Hello,

We build handling equipment and need a pneumatic load manipulator with articulated arms on a floor column. One person should take castings and gearboxes from pallets and machines, lift them and set them down by hand. We expect to sell 40 a year.

It must carry 600 kg at the tool flange, our gripper included, at a working radius of 4,000 mm and with a stroke of 2,100 mm. It should also reach in to 1.4 m from the column's centre. The flange must stay level when a part hangs a little off centre. Operators keep turning the same way round the column, but a few sites will want the turn blocked. Moving a balanced load up or down should take no more than 100 N. Released, the arm must resist a 200 N push, with or without air.

The load must not fall if the supply or a hose fails. If a part is lost, the arm may rise 200 mm at most. The gripper must not open in the air. EN 14238 applies.

Halls are dusty, work runs in two shifts with a lift every two minutes, and nothing electrical is allowed. Mains air is 0.5 to 0.8 MPa, on a G1/2 connection. Our grippers take eight M16 screws on a 250 mm circle, with hoses through a 160 mm bore. They hang on masts, so the flange may be up to 3.1 m high at its lowest.

Floor space is 1.2 x 1.2 m of thick reinforced concrete. Cranes pass at 7 m. Our truck lifts 2.5 tonnes.

Works cost should be near €25,000, with no more than €5,000 for patterns and dies altogether. We saw, turn, mill, grind, fold, weld and paint. Foundries, forges, profile cutters, moulders, extruders and platers are all within reach.

Regards

---

**What 600 kg at 4 m asks for**

The load weighs 5.9 kN. At the arm's full reach of 4.3 m it tilts the column with 25.3 kN m, and the arms add about 17, so I design for 43 kN m. Hand force is the hard limit: 100 N is under 2% of the load.

A carriage running up the column would keep the load level. With rollers 600 mm apart, though, each pair carries 43/0.6 = 72 kN. At 0.5% rolling resistance the carriage drags with 720 N, so it is out.

I choose a parallelogram instead. Two 2,000 mm links, 315 mm apart, carry a head that stays upright. An outer arm of 1,950 mm swings on a vertical elbow, 300 mm ahead of the head's pins. With the link pivots 50 mm ahead of the column's axis, this adds up to 4,300 mm with the links level. At both ends of the lift the links reach only 1,702 mm forward, which leaves 4,002 mm; an arm of 1,650 mm would fall 300 mm short there. The lifting moment is load times link length, however the outer arm is folded, so one pressure suits every position. The links swing 31.7° each way for the 2,100 mm.

**Balancing with air**

With the links level, the load needs 5.9 x 2.0 = 11.8 kN m, and the arm itself about 12.6. A counterweight 0.8 m behind the pivot would have to weigh 3.1 tonnes, more than the truck lifts, and would suit only one load.

Two air cylinders do the work. The upper one, bore 300, pulls with 48.1 kN at 0.7 MPa on a lever of 470 mm. The lower one, bore 200, pushes with 22.0 kN on 210 mm. Together they give 27.2 kN m against 24.4. One cylinder of bore 320 on the upper lever would need 0.66 MPa for the full load; the pair needs 0.63, which leaves more for losses.

The levers must shrink with the cosine of the link angle, as the load's moment does. The upper anchor therefore stands 12 mm behind the pivots. I estimate that 70 N of imbalance is left over the stroke.

**When air or the load is lost**

A blocking valve shuts the air in if the supply fails, and a burst valve in each cylinder port shuts if a hose parts. Trapped air is still a spring, so a lost load would throw the arm up. A closed oil cylinder between the links stops that. Its overspeed valve shuts at 80 mm/s, and its relief valve opens at 50 kN. At the lowest position that is 50 x 0.25/1.70 = 7.3 kN at the tool, more than the 5.9 kN lost.

A threaded rod with buffers sets both ends of the lift. If the loaded arm loses all its air, the rod takes about 90 kN, and its pin, eye and bracket are sized for that.

**Column, fork and slewing joint**

The column is a 340 x 10 tube. At 43 kN m it sees 52 MPa and leans 0.27° toward the load. The loaded outer arm runs downhill hardest when it stands square to the links. Then 43 - 15 = 28 kN m lean the column across it, by 0.27 x 28/43 = 0.18°, and the elbow's 15.1 kN m turn that into 15,100 x sin 0.18°/1.95 = 24 N at the tool. A 273 mm tube would lean twice as far.

A hollow 42CrMo4 spindle runs in two taper roller bearings about 246 mm apart, which take the tilt with no more than 175 kN each. At the upper seat, 180 mm with a bore of 100, bending is 83 MPa. Air passes through a rotary union below, so the turn is endless. Where a site wants it blocked, a steel dog is bolted to the brake disc and meets two buffers of 200 J each. Until then it is stowed on the fork.

The fork has two 12 mm cheeks on a 40 mm foot. Its lower link pin sits in plates that shift 4 mm each way. That tilts the head by 0.7° and sets the elbow upright.

**Links, elbow and swivel**

The head's tilt puts up to 67 kN into each link. The lower link is a 130 x 100 x 6 hollow section. That force alone gives it about 27 MPa, and the lower cylinder, 210 mm off its centre, bends it as well. The upper link also carries the large cylinder's pull 490 mm off its centre. With the full load balanced, that bends its 220 x 8 tube with at most 21 kN m, or 77 MPa.

The elbow carries about 15.1 kN m. Its spindle, 110 mm with a bore of 60, sees 127 MPa. Two webs 275 mm apart take the moment to the head's wall with 55 kN each. The outer arm is a 200 x 200 x 6 section that folds back over the head; at its root it sees 53 MPa.

Slew, elbow and swivel have no drive. Each has a disc brake applied by springs and released by air. The slew brake presses with 4.5 kN: 2 x 0.4 x 4.5 x 0.295/4.3 gives 247 N at the tool. The elbow brake gives 230 N, and the swivel brake 340 N m.

**Making forty a year**

Cast forks, heads and hubs would need several large patterns, and €5,000 does not cover them. Structure is therefore profile-cut plate, turned rings and sawn hollow section in S355, welded and then bored or ground. The folded cheeks are S235. In-line butt welds between tubes sit on backing rings.

The balancing cylinders are built from drawn aluminium tube, turned heads and tie rods. At 0.8 MPa the larger barrel sees 0.8 x 150/5 = 24 MPa. Bearings, seals, valves, the certified 40 l reservoir, the oil lock and the brake cylinders are bought.

**Air lines and controls**

All logic is pneumatic. The supply passes a lockable shut-off valve at 1.4 m, the union, the reservoir and a filter regulator. A precision relay then feeds both cylinders. Seven small lines cross the links in one conduit, with a bow at each end for the lift. Six go on inside the outer arm and through a second union.

The gripper opens only while a feeler on it touches a support and both release buttons are held. Rubber bellows keep dust off the rods.

**Assembly and service**

The column is anchored, set plumb with four jacking screws and grouted. The hub, built with its bearings, follows, then the fork, the lower cylinder, the links and the upper cylinder. Shims at each pivot take up the welded gaps. The head arrives with the outer arm fitted, and the tool swivel and hoses come last. A hatch in the column reaches the lower union.

**Check against the brief**

- Payload 600 kg: not yet shown at 0.7 MPa. The cylinders need 0.63 and the supply guard 0.03 more, which leaves 0.04 for line losses and for an arm whose weight I only estimate; both are to be measured. Missed at 0.5 MPa, where about 300 kg remains.
- Radius 4,000 mm: met over the whole lift. At its top and bottom 50 + 1,702 + 300 + 1,950 = 4,002 mm.
- Stroke 2,100 mm: met.
- Inner reach 1.4 m: met, 1.18 m at worst.
- Level flange: held by the parallelogram; sag under load to be tested.
- Endless turn, and blocking it: met. The union has no stop, and the two buffers take 400 J against 330 J at 0.86 m/s.
- Hand force 100 N: to be tested, as seal friction adds to the 70 N. Even 0.5% of the upper cylinder's 43.2 kN adds 216 x 0.47/2.0 = 51 N, so I expect a miss.
- Holding 200 N: 230 N at the elbow and 247 N at the column at a friction of 0.4, to be tested. With the full load the column's lean takes 24 N of the elbow's, which leaves 206 N. Below 0.39 the elbow would slip, hence point 4 below. Up and down, the oil lock holds 7.3 kN, but not the loaded arm on empty cylinders: missed until point 1 is done.
- Air or hose failure, 200 mm rise (I estimate 130), gripper interlock, EN 14238: to be tested. The feeler and the handle with its buttons come with each gripper and are not part of this design.
- Dust and two-shift life: to be tested, once point 5 is worked out.
- No electrics, G1/2 connection, gripper pattern: met, with air logic only, a G1/2 port, and eight M16 on 250 mm round a 160 mm bore.
- Lowest flange 3.1 m: met, 2.74 m.
- Floor 1.2 m square: met, 1.0 m.
- Crane at 7 m: met, 6.17 m with the arm raised.
- Mass 2.5 tonnes: I estimate 1.9 to 2.1, to be weighed.
- Cost €25,000: not costed, which must be done before release. Welded plate, stock sections and bought valves serve it, and no piece needs a pattern or die.

Weak spots remain. The oil lock alone cannot hold a loaded arm whose cylinders are empty; it yields, and the arm sinks onto its stop. The control cabinet turns with the fork, 3.7 m up, so setting it needs a platform. At the top of the stroke the flange is 4.84 m high, and the handle must hang low to stay in reach.

Still to be done, and not yet in the model that follows. All five hold up its release, the first and the last for safety:

1. A stronger oil lock, with pins and brackets to suit: its relief valve must open well above 24.4/2.0 x 1.70/0.25 = 83 kN.
2. An air-driven booster for 600 kg on 0.5 MPa mains, placed before the shut-off valve so that locking out still vents the reservoir. Its flow is to be worked out; it uses more air.
3. A cam on the upper link that trims the relay's bias over the lift and so cuts the 70 N. Seal friction is to be measured.
4. A stronger spring cylinder for the elbow brake: fork and links lean too, which the 206 N leaves out.
5. A fatigue sum for the welds: two shifts bring about 480 lifts a day, and the column's 52 MPa changes sign as the arm goes round.

design.py (build123d, millimetres) builds the pieces and their assembly, and ends with product, the parts list, where each made piece names the folder of its shop programs. Its other words: bodies: what moves as one, the first standing still; joins: how the copies of a body hold; joints: a tree, each at 0 in the pose drawn; stops: copies that meet at the end of a range; loops: pins that close a linkage; springs: their two ends; cables: drawn only; order: each copy with the way it comes from, and how far; show: about six seconds of the product at work; stands: false if it is held, hung or bolted down; mounted: what a wall, door or bench holds; carries: the load of its use; yearly: how many are made in a year; spec: the ratings, loads, sizes and flows of such a product; drives: what moves each axis; tools: tool points with their payload; tolerances: datums, sizes and fits that matter, by piece. Part 1 of 6:

FILE: design.py
"""Pneumatic load manipulator on a floor column: 600 kg, radius 4000, stroke 2100, air at 0.5 to 0.8 MPa."""

import math

from build123d import *


# ---- Axes. In the frames of fork, links, head and arm +x points outward; +y is the near side of the fork.
RADIUS, STROKE, PAYLOAD, ELBOW_RANGE = 4000, 2100, 600, 300
PIVOT_X, LOWER_Z, PIVOT_GAP = 50, 4300, 315
UPPER_Z = LOWER_Z + PIVOT_GAP
LINK, ELBOW_X = 2000, 300
ARM_L = RADIUS + 300 - PIVOT_X - LINK - ELBOW_X  # at both ends of the lift the links reach 298 less than when level
SWING = math.degrees(math.asin(STROKE / 2 / LINK))  # of the links, each way from level
SLEW, DROOP, FOLD, SWIVEL = 165, 21.5, 147, -61

# ---- Standard parts
CAP_HEAD = {5: (8.5, 4), 6: (10, 5), 8: (13, 6), 10: (16, 8), 12: (18, 10), 16: (24, 14), 20: (30, 17)}  # ISO 4762: head, key
SUNK_HEAD = {6: (13.44, 4), 12: (26.88, 8), 16: (33.6, 10)}  # ISO 10642: head, key
HEXAGON = {8: (13, 5.3, 6.8), 10: (16, 6.4, 8.4), 12: (18, 7.5, 10.8), 14: (21, 8.8, 12.8), 16: (24, 10, 14.8), 20: (30, 12.5, 18), 24: (36, 15, 21.5),
           30: (46, 18.7, 25.6), 36: (55, 22.5, 31)}  # ISO 4017 and 4032: flats, head, nut
WASHER = {8: (8.4, 16, 1.6), 12: (13, 24, 2.5), 16: (17, 30, 3), 20: (21, 37, 3), 24: (25, 44, 4)}  # ISO 7089
WIDE_WASHER = {14: (15, 44, 3), 16: (17, 50, 3)}  # ISO 7093
HEAVY_WASHER = {12: (13, 35, 5), 20: (21, 44, 8)}  # DIN 6340, DIN 7349
CLEAR = {5: 5.5, 6: 6.6, 8: 9, 10: 11, 12: 13.5, 14: 15.5, 16: 17.5, 20: 22, 24: 26}  # ISO 273, medium
CLINCH_D = 8.7  # the hole for a self-clinching nut M6
G12, G12_PITCH, G1, G1_PITCH = 20.955, 1.814, 33.249, 2.309  # pipe threads 1/2 and 1, ISO 228 and ISO 7
PLAY, TIGHT = 0.05, 0.03  # of pins and spigots, off the shaft; of bearings on their spindles, m5, and in their seats, N7
# Taper roller bearings, ISO 355: bore, outside, width in all, of the cone, of the cup
SLEW_UPPER, SLEW_LOWER = (180, 280, 64, 64, 48), (170, 260, 57, 57, 43)  # 32036 X, 32034 X
ELBOW_UPPER, ELBOW_LOWER = (110, 170, 38, 38, 29), (100, 150, 32, 32, 24)  # 32022 X, 32020 X
TOOL_LOWER, TOOL_UPPER = (80, 125, 29, 29, 22), (70, 110, 25, 25, 19)  # 32016 X, 32014 X
LINK_BEARING = (60, 110, 29.75, 28, 24)  # 32212
# Slotted lock nuts, ISO 2982: thread, outside, width, pitch
SLEW_NUT, ELBOW_NUT, TOOL_NUT = (160, 210, 25, 3), (95, 125, 17, 2), (65, 85, 12, 2)
# Their tab washers, ISO 2982: thickness, ring, over the tabs, inner tab's width; the keyway's width and depth
SLEW_TAB, ELBOW_TAB, TOOL_TAB_WASHER = (2.5, 182, 217, 18, 20, 6.5), (1.75, 113, 133, 10, 12, 5), (1.5, 79, 92, 8, 10, 5.5)
# Shaft seals, ISO 6194: shaft, bore, width
SLEW_SEAL, LINK_SEAL, TOOL_SEAL = (220, 250, 15), (80, 110, 10), (100, 125, 12)
ELBOW_SEAL, ELBOW_LOW_SEAL = (130, 170, 12), (125, 150, 12)
# Rotary unions: rotor thread, rotor shaft, its length from the housing to its shoulder, body, body length, the rotor's hexagon
SLEW_UNION, TOOL_UNION = (G12, 30, 50, 60, 80, 32), (G1, 40, 41, 64, 110, 41)
UNION_T, UNION_ARM, UNION_HEXAGON, MOUNT_D, MOUNT_H = 8, 54, 15, 20, 25  # the housing floats on the rotor; a rubber mount under its arm keeps it from turning
# Butt welds between tubes: the short piece is bevelled at 45 degrees, and a ring backs the root. They are tacked 1.5 apart, which the weld's shrinkage takes up
ROOT_FACE, BACKING_T, BACKING_PLAY = 1.5, 12, 0.3
FACE_STOCK = 2  # joint faces are milled so far into the plate

# ---- Column
BASE, BASE_T, BASE_R, ANCHOR_AT, STUD_H = 1000, 25, 40, 435, 85
JACK_AT, JACK_L = (450, 365), 60  # four jacking screws set the column plumb before it is grouted
COLUMN_D, COLUMN_TOP = 340, 3200
COLUMN_WALL, INLET_Z = 10, 2800
SHUT_OFF_Z, SHUT_OFF, VALVE_PAD_T, MAINS_CLIP_Z = 1400, (44, 90, 50), 12, 2100  # the shut-off valve, at hand height on the column's back: width, height, depth
HAND_HOLE_D, HAND_HOLE_Z, HATCH_H, HATCH_ARC, HATCH_T = 140, 3020, 190, 64, 3  # it reaches the slew union
COLUMN_JOINT = 2700  # the top is a short piece, milled, butt welded and dressed flush
GUSSET_H, GUSSET_T, GUSSET_TOP, LONG_GUSSET, SHORT_GUSSET = 460, 12, 95, 340, 230
FLANGE_D, FLANGE_T, FLANGE_PCD, FLANGE_BOLTS, FLANGE_TURN = 530, 38, 470, 8, 7
REGISTER = 300

# ---- Slewing hub; heights from the column's top
HUB_D, HUB_H = 365, 350
HUB_BORE, HUB_STEP, HUB_SPIGOT, LOWER_CUP_Z, WELD_ROOM = 245, 345, 10, 100, 8
# Shoulder bore and depth of the cage's room behind each axis's larger cup, and the bore of the hub cap's spigot, ISO 355 abutments
SLEW_RELIEF, ELBOW_RELIEF, TOOL_RELIEF, CAP_BORE = (260, 40), (155, 20), (114, 15), 268
DISC_D, DISC_T, PEG_PCD, PEG_TURN = 640, 10, 420, 24
TRACK_W, TRACK_CUT = 55, 0.5  # the pads' track is faced on both sides of each disc, true to its mounting face
TRACK_T = DISC_T - 2 * TRACK_CUT
# The axis is endless. Where the site wants it limited, the stop dog is bolted on the disc, in two of its holes, and meets two of the striker's four buffers.
# They take 600 kg at full reach and 0.86 m/s, 330 J, with 24 kN; till then the dog is stowed inside the far cheek
STOP_ANGLE, DOG_R, DOG_H, DOG_STEP, DOG_STOWED = 28, (116, 185, 224), 76, 27, (20, 3800)  # the faces' angle from the middle; the radii of overhang, foot and back
STRIKER_R, STRIKER_H, STRIKER_AT = (126, 216), 50, -80
SLEW_BUFFER, SLEW_BUFFER_R, SLEW_BUFFER_Z = (50, 60, 10, 12), (145, 197), 64  # buffer: diameter, height, stud, its length
SLEW_BUFFER_SET = 42  # the buffers' height as they meet the dog squarely, half way through their stroke
HUB_CAP_T, HUB_CAP_PCD = 25, 325
COVER_T, COVER_PCD, PLUG_D, PLUG_T, PLUG_PCD = 10, 279, 146, 10, 128
NECK_TOP = 442
SPINDLE_END, SPINDLE_BORE, SPINDLE_SPIGOT, SPIGOT_PLAY, NECK_PCD, NECK_SCREWS = 15, 100, 120, 0.2, 170, 12

# ---- Fork
FOOT_Z, FOOT_T, FOOT_FRONT, FOOT_BACK, FOOT_W = COLUMN_TOP + NECK_TOP - FACE_STOCK, 40, 200, 215, 400
FOOT_SEAT = 230  # the milled seat of the spindle
FOOT_TOP = FOOT_Z + FOOT_T
FORK_IN, CHEEK_T, CHEEK_R = 178, 12, 20  # half the width between the cheeks; their plate; their bend
FORK_OUT = FORK_IN + CHEEK_T
CHEEK_FRONT, CHEEK_HEEL, CHEEK_TOP, RAKE = 190, -148, 5230, 4
LIP_BACK, LIP_W, LIP_H = 52, 80, 1440  # the cheeks' folded back edge
BACK_T, BACK_W, BACK_H, TIE_W, TIE_H, TIE_AT, TIE_PITCH = 10, 300, 735, 280, 60, (880, 1405), 100
FRONT_TIE_H = 120
BACK_WINDOW, BACK_NOTCH = (-95, 95, 140, 550), (-95, 75, 635)  # behind the cabinet; the conduit's gland stands in the notch
LEVEL_W, LEVEL_T, LEVEL_END, CLAMP_DROP, LEVEL_PLAY = 136, 20, 62, 205, 4
LUG_W, LUG_H, LUG_T, LUG_AT, LUG_SCREW = 50, 30, 25, 95, 15
LUG_BEVEL = 14  # the lugs are welded in a bevel at each end, 160 MPa under 31 kN; no bead lies on the faces that head and nut bear on
# The upper anchor stands 12 behind the pins' line, where one pressure balances 600 kg to about 70 N over the whole stroke; each mm off adds 15 N
UPPER_ANCHOR, LOWER_ANCHOR = (38, 5085), (PIVOT_X, 4090)
CAP_T, TONGUE_T, CAP_BACK, CAP_SCREWS, DRAW_LUG_X = 25, 10, 65, [(53, -85), (-10, -85)], -62
SHAFT_D, SHAFT_SEAT = 40, 12
UNIT_PITCH, UNIT_T, UNIT_H = 102, 16, 51  # flanged bearing unit UCF208
FINGER_L, FINGER_W, FINGER_T, FINGER_EYE = 105, 34, 15, 16
CHEEK_SMALL_HOLE, CHEEK_SMALL_HOLES = 10, [(25, 62), (-25, 62)]  # low in each cheek

# ---- Links
PIN_D, PIN_CAP_D, PIN_CAP_T = LINK_BEARING[0], 100, 10
CROSS_D, CROSS_BORE, CROSS_L, CUP_Y = 130, 100, 350, 132
CONE_SLEEVE_D, CONE_SLEEVE_WALL = 70, 4.5
PIVOT_SHIM_D, PIVOT_SHIM_T = 75, 2  # at each side of each pivot, made up to 0 to 4 to suit the cheeks and the head as welded
TUBE_D, TUBE_DROP, END_T = 220, 25, 15
TUBE_WALL = 8
TUBE_JOINT = 520  # the root is a short piece, milled, butt welded and dressed flush
YOKE_R, YOKE_T, YOKE_Y = 85, 20, 55
BOX_H, BOX_W, BOX_WALL = 130, 100, 6
SADDLE_FROM, SADDLE_TO = 28, 160  # the fishmouthed ends are short pieces, butt welded
UPPER_EYE, LOWER_EYE = (1685, 465), (1500, -210)  # along the link, and square to it
EAR_T, EAR_Y, EAR_R = 15, 33, 45
EAR_FOOT, DOUBLER_T, DOUBLER_ARC, DOUBLER_OVER = (-480, -45), 8, 110, 30  # the upper ears stand on a rolled doubler, which spreads their 16 kN m
EYE_PIN_D, EYE_CAP_D, EYE_CAP_T = 35, 64, 10
CLIP_AT, CLIP_Y, CONDUIT_D = (650, 1050, 1450), 10, 40
# The conduit ends in a gland on the cabinet and one under the head's wall. Between each and the next clip it lies in a bow toward the far side,
# 890 and 690 long, which takes up the lift's 105 and 94 mm with a radius of 130 or more
LINK_GLAND = (50, 16, 60, 45, 34, 9)  # M50 x 1.5: thread, its length, flats, height, bore, the nut's height
GLAND_BRACKET_T, GLAND_BRACKET_W, GLAND_BRACKET_LAP, GLAND_KNEE, GLAND_DROP, GLAND_TILT = 5, 80, 40, -220, 55, 25

# ---- Balancing cylinders: bore, end plates, tie rod spacing, where the rear head starts, where the front plate ends
UPPER_CYLINDER, LOWER_CYLINDER = (300, 320, 270, 34, 1035), (200, 220, 180, 205, 1080)
BARREL_WALL, RIM, PLATE_T, NOSE_D, CUFF_D, CUFF_L, TIE_ROD = 5, 36, 20, 90, 70, 24, 16
NOSE_L = {UPPER_CYLINDER: 90, LOWER_CYLINDER: 45}
SPIGOT, PILOT, CORD, PISTON_T, PISTON_GAP, ROD_SEAT = 20, 5, 5, 60, 15, 14
LEAD_IN, LEAD_ANGLE = 3.5, 30  # at both ends of the barrels, for the seals
SCREW_SEAT, ROD_CORD = 28, 3  # the piston screw's counterbore, and the O-ring round the rod's end
ROD_D, ROD_BUSH, SHAFT_BUSH = 50, (50, 55, 40), (40, 44, 40)  # wrapped bushes, ISO 3547
ROD_SEAL, WIPER, ROD_SEAL_Z, WIPER_IN = (50, 60, 7), (50, 58, 5), 30, 11
CUP_SEAL_Z, CUP_SEAL_H, CUP_SEAL_W, BAND_Z, BAND_H, BAND_T = 39, 12, 10, 9, 20, 1.5
ROD_END, ROD_THREAD = (35, 43, 28, 80, 57.2, 125, 73), 36  # ISO 12240-4, M36 x 2: bore, ball width, eye width, eye, ball, centre to end, thread's length
ROD_SHORT, LOCK_NUT_T, BELLOWS_SHORT, BELLOWS_D = 74, 18, 105, 88  # the rod and its bellows end so far from the eye's centre
BELLOWS_FOLDS = (23, 13)
BREATHER_D = 4  # at two opposite sides of each bellows' first fold
BLOCK_BACK, HOSE_CLIP_Y = 40, 58  # the upper cylinder's trunnion block, and the clip that leads the hose over it
FOOT_PLATE_T, FOOT_EAR_T, FOOT_EAR_Y, FOOT_EAR_R = 15, 25, 75, 42

# ---- Stroke limiter and lift brake
LIMITER_PIN, LIMITER_PIVOT, LIMITER_Y = (305, -TUBE_DROP), (325, 4170), 165
LIMITER_D, LIMITER_END, LIMITER_IN = 36, 790, 50
LIMITER_PIN_D, LIMITER_PIN_END = 70, 50  # in the near and the far wall of the upper link
LIMITER_EYE_R, LIMITER_EYE_L, LIMITER_T = 42, 90, 50
SWIVEL_L, SWIVEL_W, TRUNNION_D = 150, 70, 30
BRACKET_T, BRACKET_H, BRACKET_NOSE, BRACKET_ROOT = 12, 145, 70, 160
ANCHORAGE_X, ANCHORAGE_H, ANCHORAGE_LEG, KEEPER_X, KEEPER_PITCH = (125, 265), 130, 300, (155, 240), 90  # they carry 90 kN, the rated load with no air
BUFFER_D, BUFFER_T, COLLAR_D, COLLAR_L, STOP_WASHER_T = 60, 25, 85, 42, 10
HARD_STOP_D, BUFFER_GIVE = 45, 6  # a steel nose inside the buffers lands when they have given so much
BRAKE_TOP, BRAKE_EYE, BRAKE_FACE = (405, -TUBE_DROP), (1360, 126), 140
BRAKE_EYE_R, BRAKE_EYE_T, BRAKE_SIDE, BRAKE_L, BRAKE_ROD_D = 35, 25, 75, 705, 32  # the eyes are enlarged to take the rod ends' pin size and caps
# The lift brake's pins, arm and fitted bolts carry the 50 kN of its relief valve
BRAKE_PIN_D, BRAKE_PIN_END, BRAKE_COLLAR_D, BRAKE_COLLAR, FITTED_BOLT = 50, 40, 60, 5, (17, 43, 70)  # DIN 609 M16: shank, its length, the whole length
PAD_X, PAD_L, PAD_H, PAD_Z, PAD_PITCH, BRAKE_ARM_T, BRAKE_ARM_R = 1380, 170, 50, 40, 120, 25, 45

# ---- Head; from the upper pin
HEAD_T, HEAD_FRONT, HEAD_BACK, HEAD_TOP, HEAD_CHIN = 20, 186, 98, 180, -180
WALL_X, WALL_T, WALL_TOP, WALL_LOW = 130, 20, 170, -210
WEB_T, WEB_Z, WEB_W, WEB_R = 20, (125, -150), 320, 125  # a web beside each of the elbow's bearings
WEB_TOE, WEB_FLARE, WEB_FLARE_R = 12, 65, 90  # the webs flare toward the head plates, and end in a short toe for the weld
HOUSING_D, HOUSING_BORE, HOUSING_TOP, HOUSING_LOW = 200, 140, 205, -185
ELBOW_CONE_Z, ELBOW_LOW_CONE_Z, SLEEVE_L, ELBOW_END, ELBOW_BORE = 191, -167, 20, -210, 60
CASING_T, CASING_BACK, CASING_SIDE, CASING_FRONT, CASING_TOP, CASING_LOW, CASING_TAIL = 2, 155, 405, 476, 186, -255, (115, -405)
CASING_SCREWS = [(171, -168), (171, 150)]
BRIDGE_T, BRIDGE_TOP, BRIDGE_SCREWS = 12, 260, [(88, 120), (-24, 120)]
BAR_T, BAR_CROWN, TOWER_W, SHIM_T, ELBOW_DISC_Z = 20, 282, 120, 1.5, 229
# The arm's side meets a buffer on the bridge so far from the elbow; each takes 600 kg at 0.86 m/s, 290 J, in 24 mm
STOP_REACH, STOP_Z, STOP_BLOCK_T, STOP_SCREW_PITCH, ELBOW_BUFFER = 320, 352, 70, 44, (80, 40, 12, 20)  # buffer: diameter, height, stud, its length

# ---- Outer arm; heights from the head's upper pin
ARM_Z, ARM_W, ARM_WALL = 390, 200, 6
BOSS_D, BOSS_LOW, BOSS_TOP, LID_T = 200, 270, 494, 4
BOSS_BORE, BOSS_RELIEF, BOSS_REGISTER, BOSS_PCD, BOSS_SCREWS = 120, (145, 120), 125, 162, 8  # the relief under the lid: bore, depth
ROOT_FROM, ROOT_TO = 36, 200  # the fishmouthed end is a short piece, butt welded
TAIL_Z, TAIL_R, TAIL_W, TAIL_T, DRIVER_R = 298, 310, 70, 8, 235
POST_LOW, POST_PLATE_T = -140, 15
NECK_D, NECK_WALL = 160, 6

# ---- Tool swivel; +x points to the front of the control box
TOOL_DISC_D, TOOL_DISC_Z = 500, -545
JOINT_D, JOINT_T, JOINT_PCD, JOINT_REGISTER = 230, 20, 200, 140
NECK_FLANGE_T = JOINT_T - FACE_STOCK
SWIVEL_TOP, SWIVEL_LOW, SWIVEL_BORE, TOOL_CONE_Z, TOOL_TOP_CONE_Z = -480, -712, 100, -697, -484
TOOL_END, TOOL_BORE, TOOL_PCD, DOME_H, DOME_T, DOME_PCD = -466, 31, 120, 30, 10, 125
TOOL_PLATE_Z, TOOL_PLATE_T, TOOL_PLATE_D, TOOL_TAB = -750, 12, 440, 290
TOOL_FLANGE_Z, TOOL_FLANGE_T, TOOL_FLANGE_D, RIB_T, RIB_IN = -826, 18, 340, 12, 90
TOOL_FLANGE_PCD, TOOL_FLANGE_BORE = 250, 160
CARRIER_T, CARRIER_W, CARRIER_FOOT = 6, 220, [(150, 70), (150, -70), (195, 0)]
BOX_BACK, BOX_D, BOX_LID, BOX_WIDE, BOX_HIGH, BOX_Y, BOX_Z, BOX_WALLS = 270, 135, 35, 560, 440, -45, -470, 4
BOX_SCREWS = [(y, z) for y in (-80, 80) for z in (BOX_Z - 150, BOX_Z + 150)]
BOX_GLANDS, BOX_DRAIN, LID_SCREW_IN, GLAND_THREAD = (10, -150), 215, 22, 32
MANIFOLD_X, MANIFOLD_Y, MANIFOLD_H, MANIFOLD_SCREWS = (100, 250), (-140, -60), 48, [(112, -75), (112, -125)]
GUARD_T, GUARD_Y, GUARD_TIP, GUARD_HEEL = 8, (185, 285), 340, -45
GUARD_WEB_T, GUARD_SCREWS = 6, [(x, y) for x in (-28, 26) for y in (202, 254)]

# ---- Calipers: width, cylinder screw spacing, cylinder screws, cylinder height, jaw's inner end, jaw's back, where the two guides stand, their spacing
LARGE_CALIPER, SMALL_CALIPER = (134, 110, 10, 86, -67, 104, 86, 100), (96, 72, 8, 59, -48, 83, 67, 64)
LARGE_BRAKE_ROD, SMALL_BRAKE_ROD = (25, 16, 10), (20, 12, 10)  # bores 125 and 80: rod, its thread, how far it stands out
PAD_D, PAD_T, PAD_IN, CYLINDER_CAP = 40, 6, 25, 18  # PAD_IN: the pads' centre lies so far inside the disc's rim
PAD_GAP, PAD_SET, PAD_STUD, PUCK_GAP = 1, 1.5, 30, 1.5  # the fixed pad's gap is set by its stud
JAW_LOW, JAW_GAP, JAW_TOP, JAW_THROAT, JAW_NOSE = -26, 21, 45, 32, -24
# Each caliper floats on two shoulder screws that stand in a ledge; two springs hold its fixed pad off the disc
GUIDE_D, GUIDE_L, GUIDE_PLAY, LEDGE_T, FLOAT_ROOM = 16, 80, 0.5, 12, 4
SPRING_D, SPRING_WIRE, SPRING_COILS, SPRING_FREE, SPRING_L = 21, 1.8, 4, 29, 19
LEDGE_Z = JAW_LOW + GUIDE_L
HANGER_T, HANGER_PITCH, HANGER_W, YOKE_W = 10, 170, 240, 200
# The slew caliper slides between two abutments, which take its 3.6 kN at the disc's height. They are welded round a gauge block; its screws have more play, and only hang it
ABUTMENT_T, ABUTMENT_PLAY, SLEW_GUIDE_PLAY = 12, 0.3, 1.5
ABUTMENT_Y = LARGE_CALIPER[0] / 2 + ABUTMENT_PLAY

# ---- Air supply, on the raked back of the fork: x outward, z up the rake, -y the near side
CABINET_D, CABINET_W, CABINET_LOW, CABINET_TOP, CABINET_T, RETURN, DOOR_D = 245, 400, 35, 725, 2, 22, 20
CABINET_SCREWS = [(y, z) for y in (-60, 60) for z in (100, 590)]
CONDUIT_WAY, LOCK_WAY, STAND_OFF, PANEL_T = (-45, 680), (45, 668), 12, 5
HINGE_D, HINGE_L, HINGE_Z, LOCK_Y, LOCK_Z = 16, 40, (150, 610), -145, 385
HINGE_LEAF_T, HINGE_HOLES = 3, [(-26, -10), (-26, -30)]
TANK_D, TANK_X, TANK_LOW, TANK_TOP, TANK_DISH = 270, 195, 748, 1565, 70
FILTER_AT, FILTER_SIDE, FILTER_PITCH = (178, -192, 1125), 96, 76
SHELF_T, SHELF_X, SHELF_Y, SHELF_SCREWS = 6, (115, 575), (-200, -80), [(135, -110), (225, -110), (225, -175)]
RELAY_AT, RELAY_D, RELAY_W, RELAY_PITCH = (482, -140, 835), 165, 100, 90
VALVE_PLATE, VALVE_PLATE_T, VALVE_Y, VALVE_Z = (95, 180), 8, -150, 1140
VALVE_SCREWS = [(x, z) for x in (24, 76) for z in (-72, 72)]
VALVE_IN, VALVE_OUT, VALVE_H, VALVE_D = (56, 20), (34, 50), 170, 68  # the blocking valve's ports, from its plate
VALVE_SIDE_PORTS = (-35, 30)  # on its cylinders' side, for the lowering and the filling valve
RELAY_PORTS, RELAY_FACE, RELAY_VENT = (22, -42), 76, -45
FEED_GLAND, PILOT_GLAND, SUPPLY_GLAND, BRAKE_WAY = (160, -174), (230, 145), (75, -140), (200, 120)
SENSE_GLAND, FEEDBACK_GLAND, LOWER_GLAND, FILL_GLAND, FEEDBACK_X = (40, -175), (230, 175), (40, -140), (65, -110), 28
HOSE_D, PILOT_D, LINE_D, BUNDLE_D, TAIL_L, ELBOW_RISE, ELBOW_OUT = 21, 8, 4, 20, 40, 24, 44
BURST_OUT, SENSE_RISE, FUSE_L, INLET_H = 125, 46, 24, 22  # the burst valve's hose end, its sensing port and the fuse in that; the inlet's socket
STUD_VALVE_L, RESERVE_D, RESERVE_L, RESERVE_AXIS = 32, 76, 180, (48, 40)  # small valves that screw into a port; the gripper's air reserve, and its axis from its foot
# The six lines that cross the tool swivel, as they lie in their bundle: load, feed, no load, unloaded, brake air, lower
SIX_LINES = [(LINE_D, 7.5, 3), (PILOT_D, 0, 5), (LINE_D, -7.5, 3), (LINE_D, -7.5, -3), (PILOT_D, 0, -5), (LINE_D, 7.5, -3)]
UNION_PORT_R, UNION_PORT_RISE, BARB_L = 46, 16, 12  # the tool union's push-in elbows, and its rotor's barbs
GROMMET_WALL, GROMMET_LIP = 3, 1.5

UP = (Align.CENTER, Align.CENTER, Align.MIN)
DOWN = (Align.CENTER, Align.CENTER, Align.MAX)
FROM_X = (Align.MIN, Align.CENTER, Align.MIN)
FLIP, NEAR, FAR, AHEAD, BEHIND = Rot(180, 0, 0), Rot(-90, 0, 0), Rot(90, 0, 0), Rot(0, 90, 0), Rot(0, -90, 0)  # z down, to +y, -y, +x, -x
FACING = Location(Plane.YZ)  # x and y of a plate along y and z, its thickness along x


def sin(a):
    return math.sin(math.radians(a))


def cos(a):
    return math.cos(math.radians(a))


def ring(d, n, start=0):
    return [(d / 2 * cos(start + 360 * k / n), d / 2 * sin(start + 360 * k / n)) for k in range(n)]


def square(pitch, x=0, y=0):
    return [(x + a * pitch / 2, y + b * pitch / 2) for a in (-1, 1) for b in (-1, 1)]


def at(points, z):
    return [(x, y, z) for x, y in points]


# ---- The linkage, in the fork's x and z
def on_link(pivot_z, point, droop):
    along, across = point
    return PIVOT_X + along * cos(droop) + across * sin(droop), pivot_z - along * sin(droop) + across * cos(droop)


def upper_ends(droop):
    return UPPER_ANCHOR, on_link(UPPER_Z, UPPER_EYE, droop)


def lower_ends(droop):
    return LOWER_ANCHOR, on_link(LOWER_Z, LOWER_EYE, droop)


def limiter_ends(droop):
    return on_link(UPPER_Z, LIMITER_PIN, droop), LIMITER_PIVOT


def brake_ends(droop):
    return on_link(UPPER_Z, BRAKE_TOP, droop), on_link(LOWER_Z, BRAKE_EYE, droop)


def lengths(ends):
    short, long = sorted(math.dist(*ends(droop)) for droop in (-SWING, SWING))
    return short, math.dist(*ends(DROOP)), long


UPPER_L, LOWER_L, LIMITER_L, BRAKE_LENGTH = map(lengths, (upper_ends, lower_ends, limiter_ends, brake_ends))
BRIDGE_X = ELBOW_X - DISC_D / 2 + PAD_IN - SMALL_CALIPER[5] - FLOAT_ROOM  # the bridge's face, behind the elbow caliper
BRIDGE_Y, BAR_LOW = FORK_IN + HEAD_T + SHIM_T, ELBOW_DISC_Z + DISC_T - TRACK_CUT - LEDGE_Z
# The seats of the elbow's buffers, about the elbow's axis; z points at the folded arm's side
BUFFER_SEATS = [Rot(0, 0, side * ELBOW_RANGE / 2) * Pos(STOP_REACH, side * (ARM_W / 2 + ELBOW_BUFFER[1]), STOP_Z) * turn for side, turn in ((1, FAR), (-1, NEAR))]
GUARD_X = SMALL_CALIPER[0] / 2 + FLOAT_ROOM
TOOL_PAD_R = TOOL_DISC_D / 2 - PAD_IN


def barrel_length(cylinder):
    return cylinder[4] - cylinder[3] - 2 * RIM - PLATE_T


def piston_z(cylinder, length):
    return cylinder[3] + RIM + SPIGOT + PISTON_GAP + length[1] - length[0]


def rod_length(cylinder, length):
    return round(length[1] - ROD_SHORT - piston_z(cylinder, length) - PISTON_T + ROD_SEAT)


def bellows_length(cylinder, length):
    return round(length[1] - BELLOWS_SHORT - cylinder[4] + PLATE_T - NOSE_L[cylinder])


# ---- Sketches
def outline(*corners):
    """A polygon; a third number rounds that corner."""
    with BuildSketch() as sketch:
        Polygon(*[c[:2] for c in corners], align=None)
        for x, y, radius in (c for c in corners if len(c) > 2):
            fillet(sketch.vertices().sort_by_distance((x, y, 0))[0], radius)
    return sketch.sketch


def half_section(*corners):
    """The half section (r, z) of a round piece; a third number chamfers that corner."""
    points = []
    for k, corner in enumerate(corners):
        here = Vector(corner[:2])
        beside = [Vector(corners[j % len(corners)][:2]) for j in (k - 1, k + 1)]
        points += [here + (p - here).normalized() * corner[2] for p in beside] if len(corner) > 2 else [here]
    return Plane.XZ * outline(*[(p.X, p.Y) for p in points])


def folded(t, r, *path):
    """The section of sheet t thick that lies to the left of the path, with bends of inner radius r."""
    ways = [(Vector(b) - Vector(a)).normalized() for a, b in zip(path, path[1:])]
    right, left = [], []
    for point, a, b in zip(path, [ways[0], *ways], [*ways, ways[-1]]):
        across = Vector(point) + Vector(-a.Y - b.Y, a.X + b.X) * (t / (1 + a.dot(b)))
        turn = a.cross(b).Z
        radii = ((), ()) if abs(turn) < 1e-9 else ((r + t,), (r,)) if turn > 0 else ((r,), (r + t,))
        right.append((*point, *radii[0]))
        left.append((across.X, across.Y, *radii[1]))
    return outline(*right, *left[::-1])


def tangent(point, centre, r, side):
    """Where a line from the point touches the circle; side 1 leaves the circle on its left."""
    a = math.atan2(point[1] - centre[1], point[0] - centre[0]) + side * math.acos(r / math.dist(point, centre))
    return centre[0] + r * math.cos(a), centre[1] + r * math.sin(a)


def nosed(centre, r, *corners):
    """A polygon, its corners anticlockwise, that closes from the last to the first round a circle."""
    start, end = tangent(corners[-1], centre, r, 1), tangent(corners[0], centre, r, -1)
    with BuildSketch() as sketch:
        Polygon(*corners, start, centre, end, align=None)
        with Locations(centre):
            Circle(r)
    return sketch.sketch


def box_section(w, h, wall):
    """A cold-formed hollow section, EN 10219."""
    with BuildSketch() as sketch:
        RectangleRounded(w, h, 2 * wall)
        RectangleRounded(w - 2 * wall, h - 2 * wall, wall, mode=Mode.SUBTRACT)
    return sketch.sketch


# ======== Shapes that several pieces share
def seat_d(bearing):
    return bearing[1] - TIGHT


def tube(d, bore, length, edge=0):
    with BuildPart() as part:
        Cylinder(d / 2, length, align=UP)
        Hole(bore / 2)
        if edge:
            chamfer(part.edges().filter_by(GeomType.CIRCLE), edge)
    return part.part


def disc(d, t, bore=0, *holes):
    """A round plate; holes: (diameter, points)."""
    with BuildPart() as part:
        Cylinder(d / 2, t, align=UP)
        for hole, points in [(bore, [(0, 0)])] * bool(bore) + list(holes):
            with Locations(*points):
                Hole(hole / 2)
    return part.part


def brake_disc(d, bore, *holes):
    with BuildPart() as part:
        add(disc(d, DISC_T, bore, *holes))
        with BuildSketch(Plane.XY, Plane.XY.offset(DISC_T - TRACK_CUT)):
            Circle(d / 2 + 1)
            Circle(d / 2 - TRACK_W, mode=Mode.SUBTRACT)
        extrude(amount=TRACK_CUT, mode=Mode.SUBTRACT)
    return part.part


def plate(shape, t, *holes):
    """A flat piece of that outline; holes: (diameter, points)."""
    with BuildPart() as part:
        extrude(shape, t)
        for hole, points in holes:
            with Locations(*points):
                Hole(hole / 2)
    return part.part


def oblong(x0, x1, y0, y1, r=0):
    return outline(*[(x, y, r) if r else (x, y) for x, y in ((x0, y0), (x1, y0), (x1, y1), (x0, y1))])


def bevelled_tube(d, wall, start, end, at_start):
    """The short piece of a butt weld, along z."""
    r, bevel = d / 2, (wall - ROOT_FACE,)
    with BuildPart() as part:
        revolve(half_section((r - wall, start), (r, start, *bevel * at_start), (r, end, *bevel * (not at_start)), (r - wall, end)), Axis.Z)
    return part.part


def bevelled_box(w, h, wall, start, end):
    """The same in hollow section, along x."""
    with BuildPart() as part:
        extrude(Plane.YZ.offset(start) * box_section(w, h, wall), end - start)
        chamfer(part.faces().sort_by(Axis.X)[-1].outer_wire().edges(), wall - ROOT_FACE)
    return part.part


def round_backing(d, wall):
    outside = d - 2 * wall - BACKING_PLAY
    return disc(outside, BACKING_T, outside - 2 * BACKING_T)


def box_backing(w, h, wall):
    w, h = (side - 2 * wall - BACKING_PLAY for side in (w, h))
    with BuildPart() as part:
        with BuildSketch():
            RectangleRounded(w, h, wall + 2)
            RectangleRounded(w - 2 * BACKING_T, h - 2 * BACKING_T, wall, mode=Mode.SUBTRACT)
        extrude(amount=BACKING_T)
    return part.part


def pin(d, length, thread=0, depth=0):
    """A ground pin about its middle, tapped at both ends for its caps."""
    with BuildPart() as part:
        Cylinder((d - PLAY) / 2, length)
        chamfer(part.edges().filter_by(GeomType.CIRCLE), 1.5)
        if thread:
            with Locations((0, 0, length / 2), (0, 0, -length / 2)):
                Hole(thread / 2, depth)
    return part.part


def pin_cap(d, t, screw):
    """Its countersink takes an ISO 10642 head flush."""
    head, hole = SUNK_HEAD[screw][0] / 2, CLEAR[screw] / 2
    with BuildPart() as part:
        revolve(half_section((hole, 0), (d / 2, 0, 0.5), (d / 2, t, 2), (head, t), (hole, t - head + hole)), Axis.Z)
    return part.part


# ======== Column
ANCHORS = square(2 * ANCHOR_AT)
JACKS = [(a * JACK_AT[0], b * JACK_AT[1]) for a in (-1, 1) for b in (-1, 1)]
FLANGE_HOLES = ring(FLANGE_PCD, FLANGE_BOLTS, FLANGE_TURN)
HATCH_HOLES = [(a, z) for a in (-24, 24) for z in (-70, 70)]  # degrees round the column, and height
HATCH_SCREWS = [Rot(0, 0, a) * Pos(COLUMN_D / 2, 0, z) * AHEAD for a, z in HATCH_HOLES]
SHUT_OFF_SCREWS, MAINS_CLIP = [(15, 22), (-15, -22)], Rot(0, 0, 82) * Pos(COLUMN_D / 2, 0, MAINS_CLIP_Z) * AHEAD  # the clip's loop lies over the valve


def make_base_plate():
    grout_hole = (300, [(0, 0)])
    return plate(oblong(-BASE / 2, BASE / 2, -BASE / 2, BASE / 2, BASE_R), BASE_T, (CLEAR[24], ANCHORS + ring(2 * ANCHOR_AT, 4)), (20, JACKS), grout_hole)


def gusset(reach):
    snipe, toe = 15, 20  # the snipe clears the column's own weld
    return plate(outline((snipe, 0), (reach, 0), (reach, toe), (GUSSET_TOP, GUSSET_H, 70), (0, GUSSET_H), (0, snipe)), GUSSET_T)


def make_long_gusset():
    return gusset(LONG_GUSSET)


def make_short_gusset():
    return gusset(SHORT_GUSSET)


def make_column_tube():
    with BuildPart() as part:
        add(tube(COLUMN_D, COLUMN_D - 2 * COLUMN_WALL, COLUMN_JOINT - BASE_T))
        with Locations(Pos(0, 0, -BASE_T) * MAINS_CLIP):
            Hole(3, 2 * COLUMN_WALL)
    return part.part


def make_valve_pad():
    width, height, _ = SHUT_OFF
    return plate(oblong(-width / 2, width / 2, -height / 2, height / 2, 4), VALVE_PAD_T, (6, SHUT_OFF_SCREWS))


def make_column_backing():
    return round_backing(COLUMN_D, COLUMN_WALL)


def make_column_head():
    with BuildPart() as part:
        add(bevelled_tube(COLUMN_D, COLUMN_WALL, 0, COLUMN_TOP - FLANGE_T - COLUMN_JOINT, at_start=True))
        with Locations(Pos(0, COLUMN_D / 2, INLET_Z - COLUMN_JOINT) * NEAR):
            Hole(G12 / 2, 2 * COLUMN_WALL)  # air inlet G1/2
        with Locations(Pos(0, COLUMN_D / 2, HAND_HOLE_Z - COLUMN_JOINT) * NEAR):
            Hole(HAND_HOLE_D / 2, 4 * COLUMN_WALL)
        with Locations(*[Pos(0, 0, HAND_HOLE_Z - COLUMN_JOINT) * Rot(0, 0, 90) * place for place in HATCH_SCREWS]):
            Hole(3, 2 * COLUMN_WALL)
    return part.part


def make_column_hatch():
    """About the column's axis, facing x."""
    with BuildPart() as part:
        revolve(Rot(0, 0, -HATCH_ARC / 2) * Plane.XZ.location * oblong(COLUMN_D / 2, COLUMN_D / 2 + HATCH_T, -HATCH_H / 2, HATCH_H / 2), Axis.Z, HATCH_ARC)
        with Locations(*HATCH_SCREWS):
            Hole(CLEAR[6] / 2, 2 * HATCH_T)
    return part.part


def make_column_flange():
    return disc(FLANGE_D, FLANGE_T, REGISTER, (CLEAR[20], FLANGE_HOLES))


# ======== Slewing hub
HUB_CAP_HOLES, COVER_HOLES, PLUG_HOLES = ring(HUB_CAP_PCD, 8), ring(COVER_PCD, 6), ring(PLUG_PCD, 4)
NECK_HOLES, PEG_HOLES = ring(NECK_PCD, NECK_SCREWS, 15), ring(PEG_PCD, 8, PEG_TURN)
DOG_HOLES = ring(PEG_PCD, 8, -22.5)[:2]
UPPER_CUP_Z, LOWER_CONE_Z = HUB_H - SLEW_UPPER[2], LOWER_CUP_Z - SLEW_LOWER[2]


def make_hub():
    low, up, spigot = seat_d(SLEW_LOWER) / 2, seat_d(SLEW_UPPER) / 2, REGISTER / 2 - 0.1
    relief, floor = SLEW_RELIEF[0] / 2, UPPER_CUP_Z - SLEW_RELIEF[1]
    with BuildPart() as part:
        revolve(half_section((low, -HUB_SPIGOT, 1), (spigot, -HUB_SPIGOT, 1), (spigot, WELD_ROOM), (HUB_STEP / 2, WELD_ROOM, 1), (HUB_STEP / 2, FLANGE_T), (HUB_D / 2, FLANGE_T),
                             (HUB_D / 2, HUB_H, 1), (up, HUB_H, 1), (up, UPPER_CUP_Z), (relief, UPPER_CUP_Z), (relief, floor), (HUB_BORE / 2, floor),
                             (HUB_BORE / 2, LOWER_CUP_Z), (low, LOWER_CUP_Z)), Axis.Z)
        with Locations(*at(HUB_CAP_HOLES, HUB_H)):
            Hole(6, 26)
        with Locations(*at(COVER_HOLES, -HUB_SPIGOT)):
            Hole(4, 17)
    return part.part


def make_hub_flange():
    return disc(FLANGE_D, FLANGE_T, HUB_STEP + 0.5, (CLEAR[20], FLANGE_HOLES))


def make_slew_brake_disc():
    return brake_disc(DISC_D, SLEW_UPPER[1] + 0.5, (CLEAR[12], HUB_CAP_HOLES), (CLEAR[16], PEG_HOLES))


def make_stop_dog():
    """About the slew's axis, facing x; z = 0 lies on the disc. It overhangs the hub's cap, and passes under the fork's foot and inside the caliper."""
    inner, foot, outer = DOG_R
    section = outline((foot, 0), (outer, 0), (outer, DOG_H), (inner, DOG_H), (inner, DOG_STEP), (foot, DOG_STEP))
    with BuildPart() as part:
        revolve(Rot(0, 0, -STOP_ANGLE) * Plane.XZ.location * section, Axis.Z, 2 * STOP_ANGLE)
        with Locations(*DOG_HOLES):
            Hole(8, 44)
    return part.part


def make_hub_cap():
    shaft, seat, width = SLEW_SEAL
    spigot, low = SLEW_UPPER[1] / 2 - 0.1, -DISC_T - 6
    with BuildPart() as part:
        revolve(half_section((CAP_BORE / 2, low), (spigot, low, 1), (spigot, 0), (HUB_D / 2, 0, 0.5), (HUB_D / 2, HUB_CAP_T, 3), (seat / 2, HUB_CAP_T, 1),
                             (seat / 2, HUB_CAP_T - width), (shaft / 2 + 3, HUB_CAP_T - width), (shaft / 2 + 3, 0), (CAP_BORE / 2, 0)), Axis.Z)
        with Locations(*at(HUB_CAP_HOLES, HUB_CAP_T)):
            CounterSinkHole(CLEAR[12] / 2, SUNK_HEAD[12][0] / 2, counter_sink_angle=90)
    return part.part


def make_hub_cover():
    return disc(REGISTER - 2, COVER_T, SLEW_UNION[1] + 6, (CLEAR[8], COVER_HOLES), (6, [(UNION_ARM, 0)]))


def threaded_end(nut, seat, shoulder, end):
    """The corners of a spindle's half section from its threaded end to the seat before it, with the thread's relief."""
    r, pitch, way = nut[0] / 2, nut[3], math.copysign(1, shoulder - end)
    return [(r, end, pitch), (r, shoulder - way * 2 * pitch), (r - pitch, shoulder - way * 2 * pitch), (r - pitch, shoulder), ((seat + TIGHT) / 2, shoulder, 1)]


def keyway(nut, tab, end, washer):
    """For the tab washer's inner tab, on the +x side: from the spindle's end to just past the washer."""
    width, depth = tab[4:]
    with BuildPart() as part:
        with BuildSketch(Plane.YZ.offset(nut[0] / 2 - depth)), Locations((0, end)):
            SlotCenterToCenter(2 * abs(washer - end), width, rotation=90)
        extrude(amount=3 * depth)
    return part.part


SLEW_KEYWAY = (SLEW_NUT, SLEW_TAB, SPINDLE_END, LOWER_CONE_Z)
ELBOW_KEYWAY = (ELBOW_NUT, ELBOW_TAB, ELBOW_END, ELBOW_LOW_CONE_Z - SLEEVE_L)
TOOL_KEYWAY = (TOOL_NUT, TOOL_TAB_WASHER, TOOL_END, TOOL_TOP_CONE_Z)


def make_slew_spindle():
    bore, low, up, neck, spigot = SPINDLE_BORE / 2, (SLEW_LOWER[0] + TIGHT) / 2, (SLEW_UPPER[0] + TIGHT) / 2, SLEW_SEAL[0] / 2, (SPINDLE_SPIGOT - SPIGOT_PLAY) / 2
    with BuildPart() as part:
        revolve(half_section((bore, SPINDLE_END, 1), *threaded_end(SLEW_NUT, SLEW_LOWER[0], LOWER_CONE_Z + 4, SPINDLE_END), (low, UPPER_CUP_Z - 10), (up, UPPER_CUP_Z - 10, 2),
                             (up, HUB_H), (neck, HUB_H, 2), (neck, NECK_TOP, 1), (spigot, NECK_TOP), (spigot, NECK_TOP + 12, 1), (bore, NECK_TOP + 12, 1)), Axis.Z)
        with Locations(*at(NECK_HOLES, NECK_TOP)):
            Hole(10, 40)
        with Locations(*at(PLUG_HOLES, SPINDLE_END)):
            Hole(4, 17)
        add(keyway(*SLEW_KEYWAY), mode=Mode.SUBTRACT)
    return part.part


def make_spindle_plug():
    r = SPINDLE_BORE / 2 - 0.3
    with BuildPart() as part:
        revolve(half_section((G12 / 2, 0), (PLUG_D / 2, 0, 1), (PLUG_D / 2, PLUG_T, 0.5), (r, PLUG_T), (r, 3 * PLUG_T, 1), (G12 / 2, 3 * PLUG_T)), Axis.Z)
        with Locations(*PLUG_HOLES):
            Hole(CLEAR[8] / 2)
    return part.part


# ======== Fork
def make_fork_foot():
    with BuildPart() as part:
        extrude(oblong(-FOOT_BACK, FOOT_FRONT, -FOOT_W / 2, FOOT_W / 2, 12), FOOT_T)
        with Locations(FLIP):
            CounterBoreHole(SPINDLE_SPIGOT / 2, FOOT_SEAT / 2, FACE_STOCK)
        with Locations(*NECK_HOLES):
            Hole(CLEAR[20] / 2)
        with Locations(*[Pos(-FOOT_BACK, side * HANGER_PITCH / 2, FOOT_T / 2) * BEHIND for side in (1, -1)]):
            Hole(6, 26)
    return part.part


CHEEK_CAP_HOLES = [(UPPER_ANCHOR[0] + x, UPPER_ANCHOR[1] + z - FOOT_TOP) for x, z in CAP_SCREWS]
CHEEK_UNIT_HOLES = square(UNIT_PITCH, LOWER_ANCHOR[0], LOWER_ANCHOR[1] - FOOT_TOP)
CHEEK_DOG_HOLES = [(DOG_STOWED[0] + y, DOG_STOWED[1] - FOOT_TOP) for _, y in DOG_HOLES]


def make_near_cheek():
    """x outward and y up from the foot; z = 0 is the outer face."""
    top = CHEEK_TOP - FOOT_TOP
    shoulder, back = (CHEEK_HEEL + LIP_H * sin(RAKE), LIP_H * cos(RAKE)), UPPER_ANCHOR[0] - CAP_BACK + 5
    ledge = (back, shoulder[1] - (back - shoulder[0]) * math.tan(math.radians(RAKE)))
    rake = Plane((CHEEK_HEEL, 0, 0), x_dir=(-cos(RAKE), sin(RAKE), 0), z_dir=(sin(RAKE), cos(RAKE), 0))
    with BuildPart() as part:
        extrude(outline((CHEEK_HEEL, 0), (CHEEK_FRONT, 0), (CHEEK_FRONT, top, 100), (back, top, 90), (*ledge, 10), shoulder), CHEEK_T)
        extrude(rake * folded(CHEEK_T, CHEEK_R, (0, 0), (LIP_BACK, 0), (LIP_BACK, LIP_W)), LIP_H)
        with BuildSketch(Pos(0, -FOOT_TOP)):
            with Locations((PIVOT_X, UPPER_Z)):
                Circle(PIN_D / 2 + 0.25)  # a dummy pin lines up both cheeks for welding
            with Locations((PIVOT_X, LOWER_Z)):
                SlotCenterToCenter(2 * LEVEL_PLAY, PIN_D + 1)
            with Locations(UPPER_ANCHOR):
                SlotCenterToCenter(2 * LEVEL_PLAY, SHAFT_D + 0.5)
            with Locations(LOWER_ANCHOR):
                Circle(SHAFT_D / 2 + 4)
        extrude(amount=CHEEK_T, mode=Mode.SUBTRACT)
        with Locations((PIVOT_X, UPPER_Z - CLAMP_DROP - FOOT_TOP)):
            Hole(CLEAR[16] / 2)
        with Locations(*CHEEK_CAP_HOLES):
            Hole(6)
        with Locations(*CHEEK_UNIT_HOLES):
            Hole(CLEAR[14] / 2)
        with Locations(*CHEEK_SMALL_HOLES):
            Hole(CHEEK_SMALL_HOLE / 2)
    return part.part


def make_far_cheek():
    with BuildPart() as part:
        add(mirror(make_near_cheek(), Plane.XY, mode=Mode.PRIVATE))
        with Locations(*CHEEK_DOG_HOLES):
            Hole(CLEAR[16] / 2, CHEEK_T + 1)
    return part.part


def make_back_plate():
    with BuildPart() as part:
        add(plate(oblong(-BACK_W / 2, BACK_W / 2, -LIP_BACK * math.tan(math.radians(RAKE)), BACK_H), BACK_T, (10, CABINET_SCREWS)))
        for opening in (oblong(*BACK_WINDOW, 30), oblong(*BACK_NOTCH, BACK_H + 30, 20)):
            extrude(opening, BACK_T, mode=Mode.SUBTRACT)
    return part.part


def make_back_tie():
    return plate(oblong(-TIE_W / 2, TIE_W / 2, -TIE_H / 2, TIE_H / 2, 5), BACK_T, (CLEAR[12], ring(TIE_PITCH, 2)))


def make_front_tie():
    return plate(oblong(-FORK_IN, FORK_IN, 0, FRONT_TIE_H), BACK_T)


SLEW_SEATS = [Rot(0, 0, side * STOP_ANGLE) * Pos(r, -side * SLEW_BUFFER_SET, SLEW_BUFFER_Z) * turn for side, turn in ((1, NEAR), (-1, FAR)) for r in SLEW_BUFFER_R]


def make_slew_striker():
    """About the slew's axis, facing x; z = 0 is the disc's underside. It is welded under the foot along its two straight sides, clear of the buffers."""
    seat, slope = SLEW_SEATS[0].position, math.tan(math.radians(STOP_ANGLE))
    end = [(x, seat.Y + (x - seat.X) * slope) for x in STRIKER_R[::-1]]
    with BuildPart() as part:
        extrude(Pos(0, 0, FOOT_Z - COLUMN_TOP - HUB_H) * outline(*end, *[(x, -y) for x, y in end[::-1]]), -STRIKER_H)
        with Locations(*SLEW_SEATS):
            Hole(SLEW_BUFFER[2] / 2, SLEW_BUFFER[3] + 2)
    return part.part

def make_stop_finger():
    """It stands on edge at the foot's front, y up. Its eye takes the lashing that stops the fork in transport."""
    nose = (FINGER_L - FINGER_W / 2, FINGER_W / 2)
    return plate(nosed(nose, FINGER_W / 2, (0, FOOT_T), (0, 0)), FINGER_T, (FINGER_EYE, [nose]))


def lug(hole):
    side = [(LUG_W / 2 - LUG_BEVEL, 0), (LUG_W / 2, LUG_BEVEL), (LUG_W / 2, LUG_H, 12)]
    return plate(outline(*side, *[(-x, *rest) for x, *rest in side[::-1]]), LUG_T, hole)


def make_levelling_lug():
    return lug((16, [(0, LUG_SCREW)]))


def make_draw_lug():
    return lug((CLEAR[16], [(0, CAP_T / 2)]))


def make_levelling_plate():
    """It hangs on the upper pin and carries the lower one: shifting its end sets the elbow upright."""
    return plate(oblong(-LEVEL_W / 2, LEVEL_W / 2, -PIVOT_GAP - LEVEL_END, LEVEL_END, 25), LEVEL_T,
                 (PIN_D, [(0, 0), (0, -PIVOT_GAP)]), (22, [(0, -CLAMP_DROP)]))


CAP_OUTLINE = [(-CAP_BACK, -55, 10), (-38, -55), (-38, -112, 14), (81, -112, 14), (81, -55), (140, -55, 30), (178, 58, 50), (140, 150, 60), (55, 190, 70), (-35, 155, 50), (-CAP_BACK, 85, 40)]
TONGUE = (-CAP_BACK, 145, -118, CAP_OUTLINE[0][1])


def make_near_anchor_cap():
    """z = 0 is its outer face. The draw screw shifts it, and with it the upper cylinder's shaft."""
    with BuildPart() as part:
        extrude(outline(*CAP_OUTLINE), CAP_T)
        extrude(oblong(*TONGUE), CAP_T - TONGUE_T, mode=Mode.SUBTRACT)
        with Locations(*CAP_SCREWS):
            Hole(6 + LEVEL_PLAY)
        with Locations((0, 0, CAP_T)):
            Hole(SHAFT_D / 2, SHAFT_SEAT + 0.5)
        with Locations(Pos(-CAP_BACK, 0, CAP_T / 2) * BEHIND):
            Hole(8, 34)
    return part.part


def make_far_anchor_cap():
    with BuildPart() as part:
        add(mirror(make_near_anchor_cap(), Plane.XY, mode=Mode.PRIVATE))
    return part.part


YOKE_ROOT, YOKE_ROOM = FOOT_BACK + HANGER_T - DISC_D / 2 + PAD_IN, ABUTMENT_Y + ABUTMENT_T / 2  # half of each abutment's edge stands free, for the inner weld


def make_caliper_hanger():
    """x across the fork, y up from the disc's underside; the stop dog passes between its legs."""
    foot, top = FOOT_Z - COLUMN_TOP - HUB_H, FOOT_TOP - COLUMN_TOP - HUB_H
    side = [(YOKE_ROOM, foot, 3), (YOKE_ROOM, TRACK_CUT + JAW_GAP), (HANGER_W / 2, TRACK_CUT + JAW_GAP, 15), (HANGER_W / 2, top, 5)]
    return plate(outline(*side, *[(-x, *rest) for x, *rest in side[::-1]]), HANGER_T, (CLEAR[12], [(x * HANGER_PITCH / 2, top - FOOT_T / 2) for x in (1, -1)]))


def guides(caliper):
    return [(caliper[6], side * caliper[7] / 2) for side in (1, -1)]


def make_caliper_yoke():
    """The slew caliper's ledge, about the pads' axis; its arms reach round the cylinder to the hanger."""
    throat, back, wide = LARGE_CALIPER[0] / 2 + FLOAT_ROOM, LARGE_CALIPER[5], YOKE_W / 2
    side = [(throat, -YOKE_ROOM, 10), (YOKE_ROOT, -YOKE_ROOM), (YOKE_ROOT, -wide), (back, -wide, 12)]
    return plate(outline(*side, *[(x, -y, *rest) for x, y, *rest in side[::-1]]), LEDGE_T, (12, guides(LARGE_CALIPER)))


def make_caliper_abutment():
    """About the pads' axis, y up. It is welded under the yoke and against the hanger's leg, and reaches down outside the disc's rim."""
    back = LARGE_CALIPER[5]
    return plate(outline((YOKE_ROOT, JAW_GAP), (JAW_THROAT, JAW_GAP, 8), (JAW_THROAT, JAW_LOW, 8), (back, JAW_LOW, 8), (back, LEDGE_Z), (YOKE_ROOT, LEDGE_Z)), ABUTMENT_T)


def make_caliper_ledge():
    """Behind a small caliper's cylinder, about the pads' axis."""
    return plate(oblong(SMALL_CALIPER[0] / 2 + FLOAT_ROOM, SMALL_CALIPER[5] + FLOAT_ROOM + BAR_T - 6, -GUARD_X, GUARD_X, 3), LEDGE_T, (12, guides(SMALL_CALIPER)))


def make_caliper_spring():
    return tube(SPRING_D, SPRING_D - 2 * SPRING_WIRE, SPRING_L)


def caliper_jaw(caliper, plays):
    """About the pads' axis: z = 0 is the disc's track at the fixed pad, x points away from the disc."""
    width, pitch, screw, _, inner, back, _, _ = caliper
    with BuildPart() as part:
        extrude(Plane.XZ * outline((JAW_NOSE, JAW_LOW), (back, JAW_LOW), (back, JAW_TOP), (inner, JAW_TOP), (inner, JAW_GAP), (JAW_THROAT, JAW_GAP, 11),
                                   (JAW_THROAT, -PAD_T - PAD_SET, 11), (JAW_NOSE, -PAD_T - PAD_SET)), width / 2, both=True)
        with Locations((0, 0, JAW_TOP)):
            Hole(PAD_D / 2, JAW_TOP - JAW_GAP)  # it guides the puck, and takes the braking force off the cylinder's rod
        Hole(8)
        with Locations(*at(square(pitch), JAW_TOP)):
            Hole(screw / 2, 17)
        for place, play in zip(at(guides(caliper), JAW_TOP), plays):
            with Locations(place):
                CounterBoreHole((GUIDE_D + play) / 2, SPRING_D / 2 + 1, JAW_TOP + SPRING_L - LEDGE_Z)
    return part.part


def make_slew_caliper_body():
    return caliper_jaw(LARGE_CALIPER, (SLEW_GUIDE_PLAY, SLEW_GUIDE_PLAY))


def make_small_caliper_body():
    return caliper_jaw(SMALL_CALIPER, (0, GUIDE_PLAY))  # one guide locates, the other has play for their spacing


# ======== Links and their pins
def make_fork_pin():
    return pin(PIN_D, 2 * (FORK_OUT + LEVEL_T) - 3, 16, 38)


def make_head_pin():
    return pin(PIN_D, 2 * (FORK_IN + HEAD_T) - 3, 16, 38)


def make_pin_cap():
    return pin_cap(PIN_CAP_D, PIN_CAP_T, 16)


def make_bearing_spacer():
    """Between shims and cone; the seal runs on it."""
    return tube(LINK_SEAL[0], PIN_D + 0.2, FORK_IN - PIVOT_SHIM_T - CUP_Y - LINK_BEARING[2], 0.5)


CONE_Y = CUP_Y + LINK_BEARING[2] - LINK_BEARING[3]


def make_cone_sleeve():
    """Between a pivot's two cones, it takes the pin screws' pull past the rollers. It is ground to suit at assembly, for no play with the screws tight."""
    return tube(CONE_SLEEVE_D, CONE_SLEEVE_D - 2 * CONE_SLEEVE_WALL, 2 * CONE_Y)


def make_cross_tube():
    r, seat, bore, end = CROSS_D / 2, seat_d(LINK_BEARING) / 2, CROSS_BORE / 2, CROSS_L / 2
    with BuildPart() as part:
        revolve(half_section((seat, -end, 1), (r, -end, 1), (r, end, 1), (seat, end, 1), (seat, CUP_Y), (bore, CUP_Y), (bore, -CUP_Y), (seat, -CUP_Y)), Axis.Z)
    return part.part


TUBE_FROM = CROSS_D / 2 + END_T


def make_upper_link_tube():
    """Along x from the fork's pin."""
    with BuildPart() as part:
        with BuildSketch(Plane.YZ.offset(TUBE_JOINT)):
            Circle(TUBE_D / 2)
            Circle(TUBE_D / 2 - TUBE_WALL, mode=Mode.SUBTRACT)
        extrude(amount=LINK - TUBE_FROM - TUBE_JOINT)
    return part.part
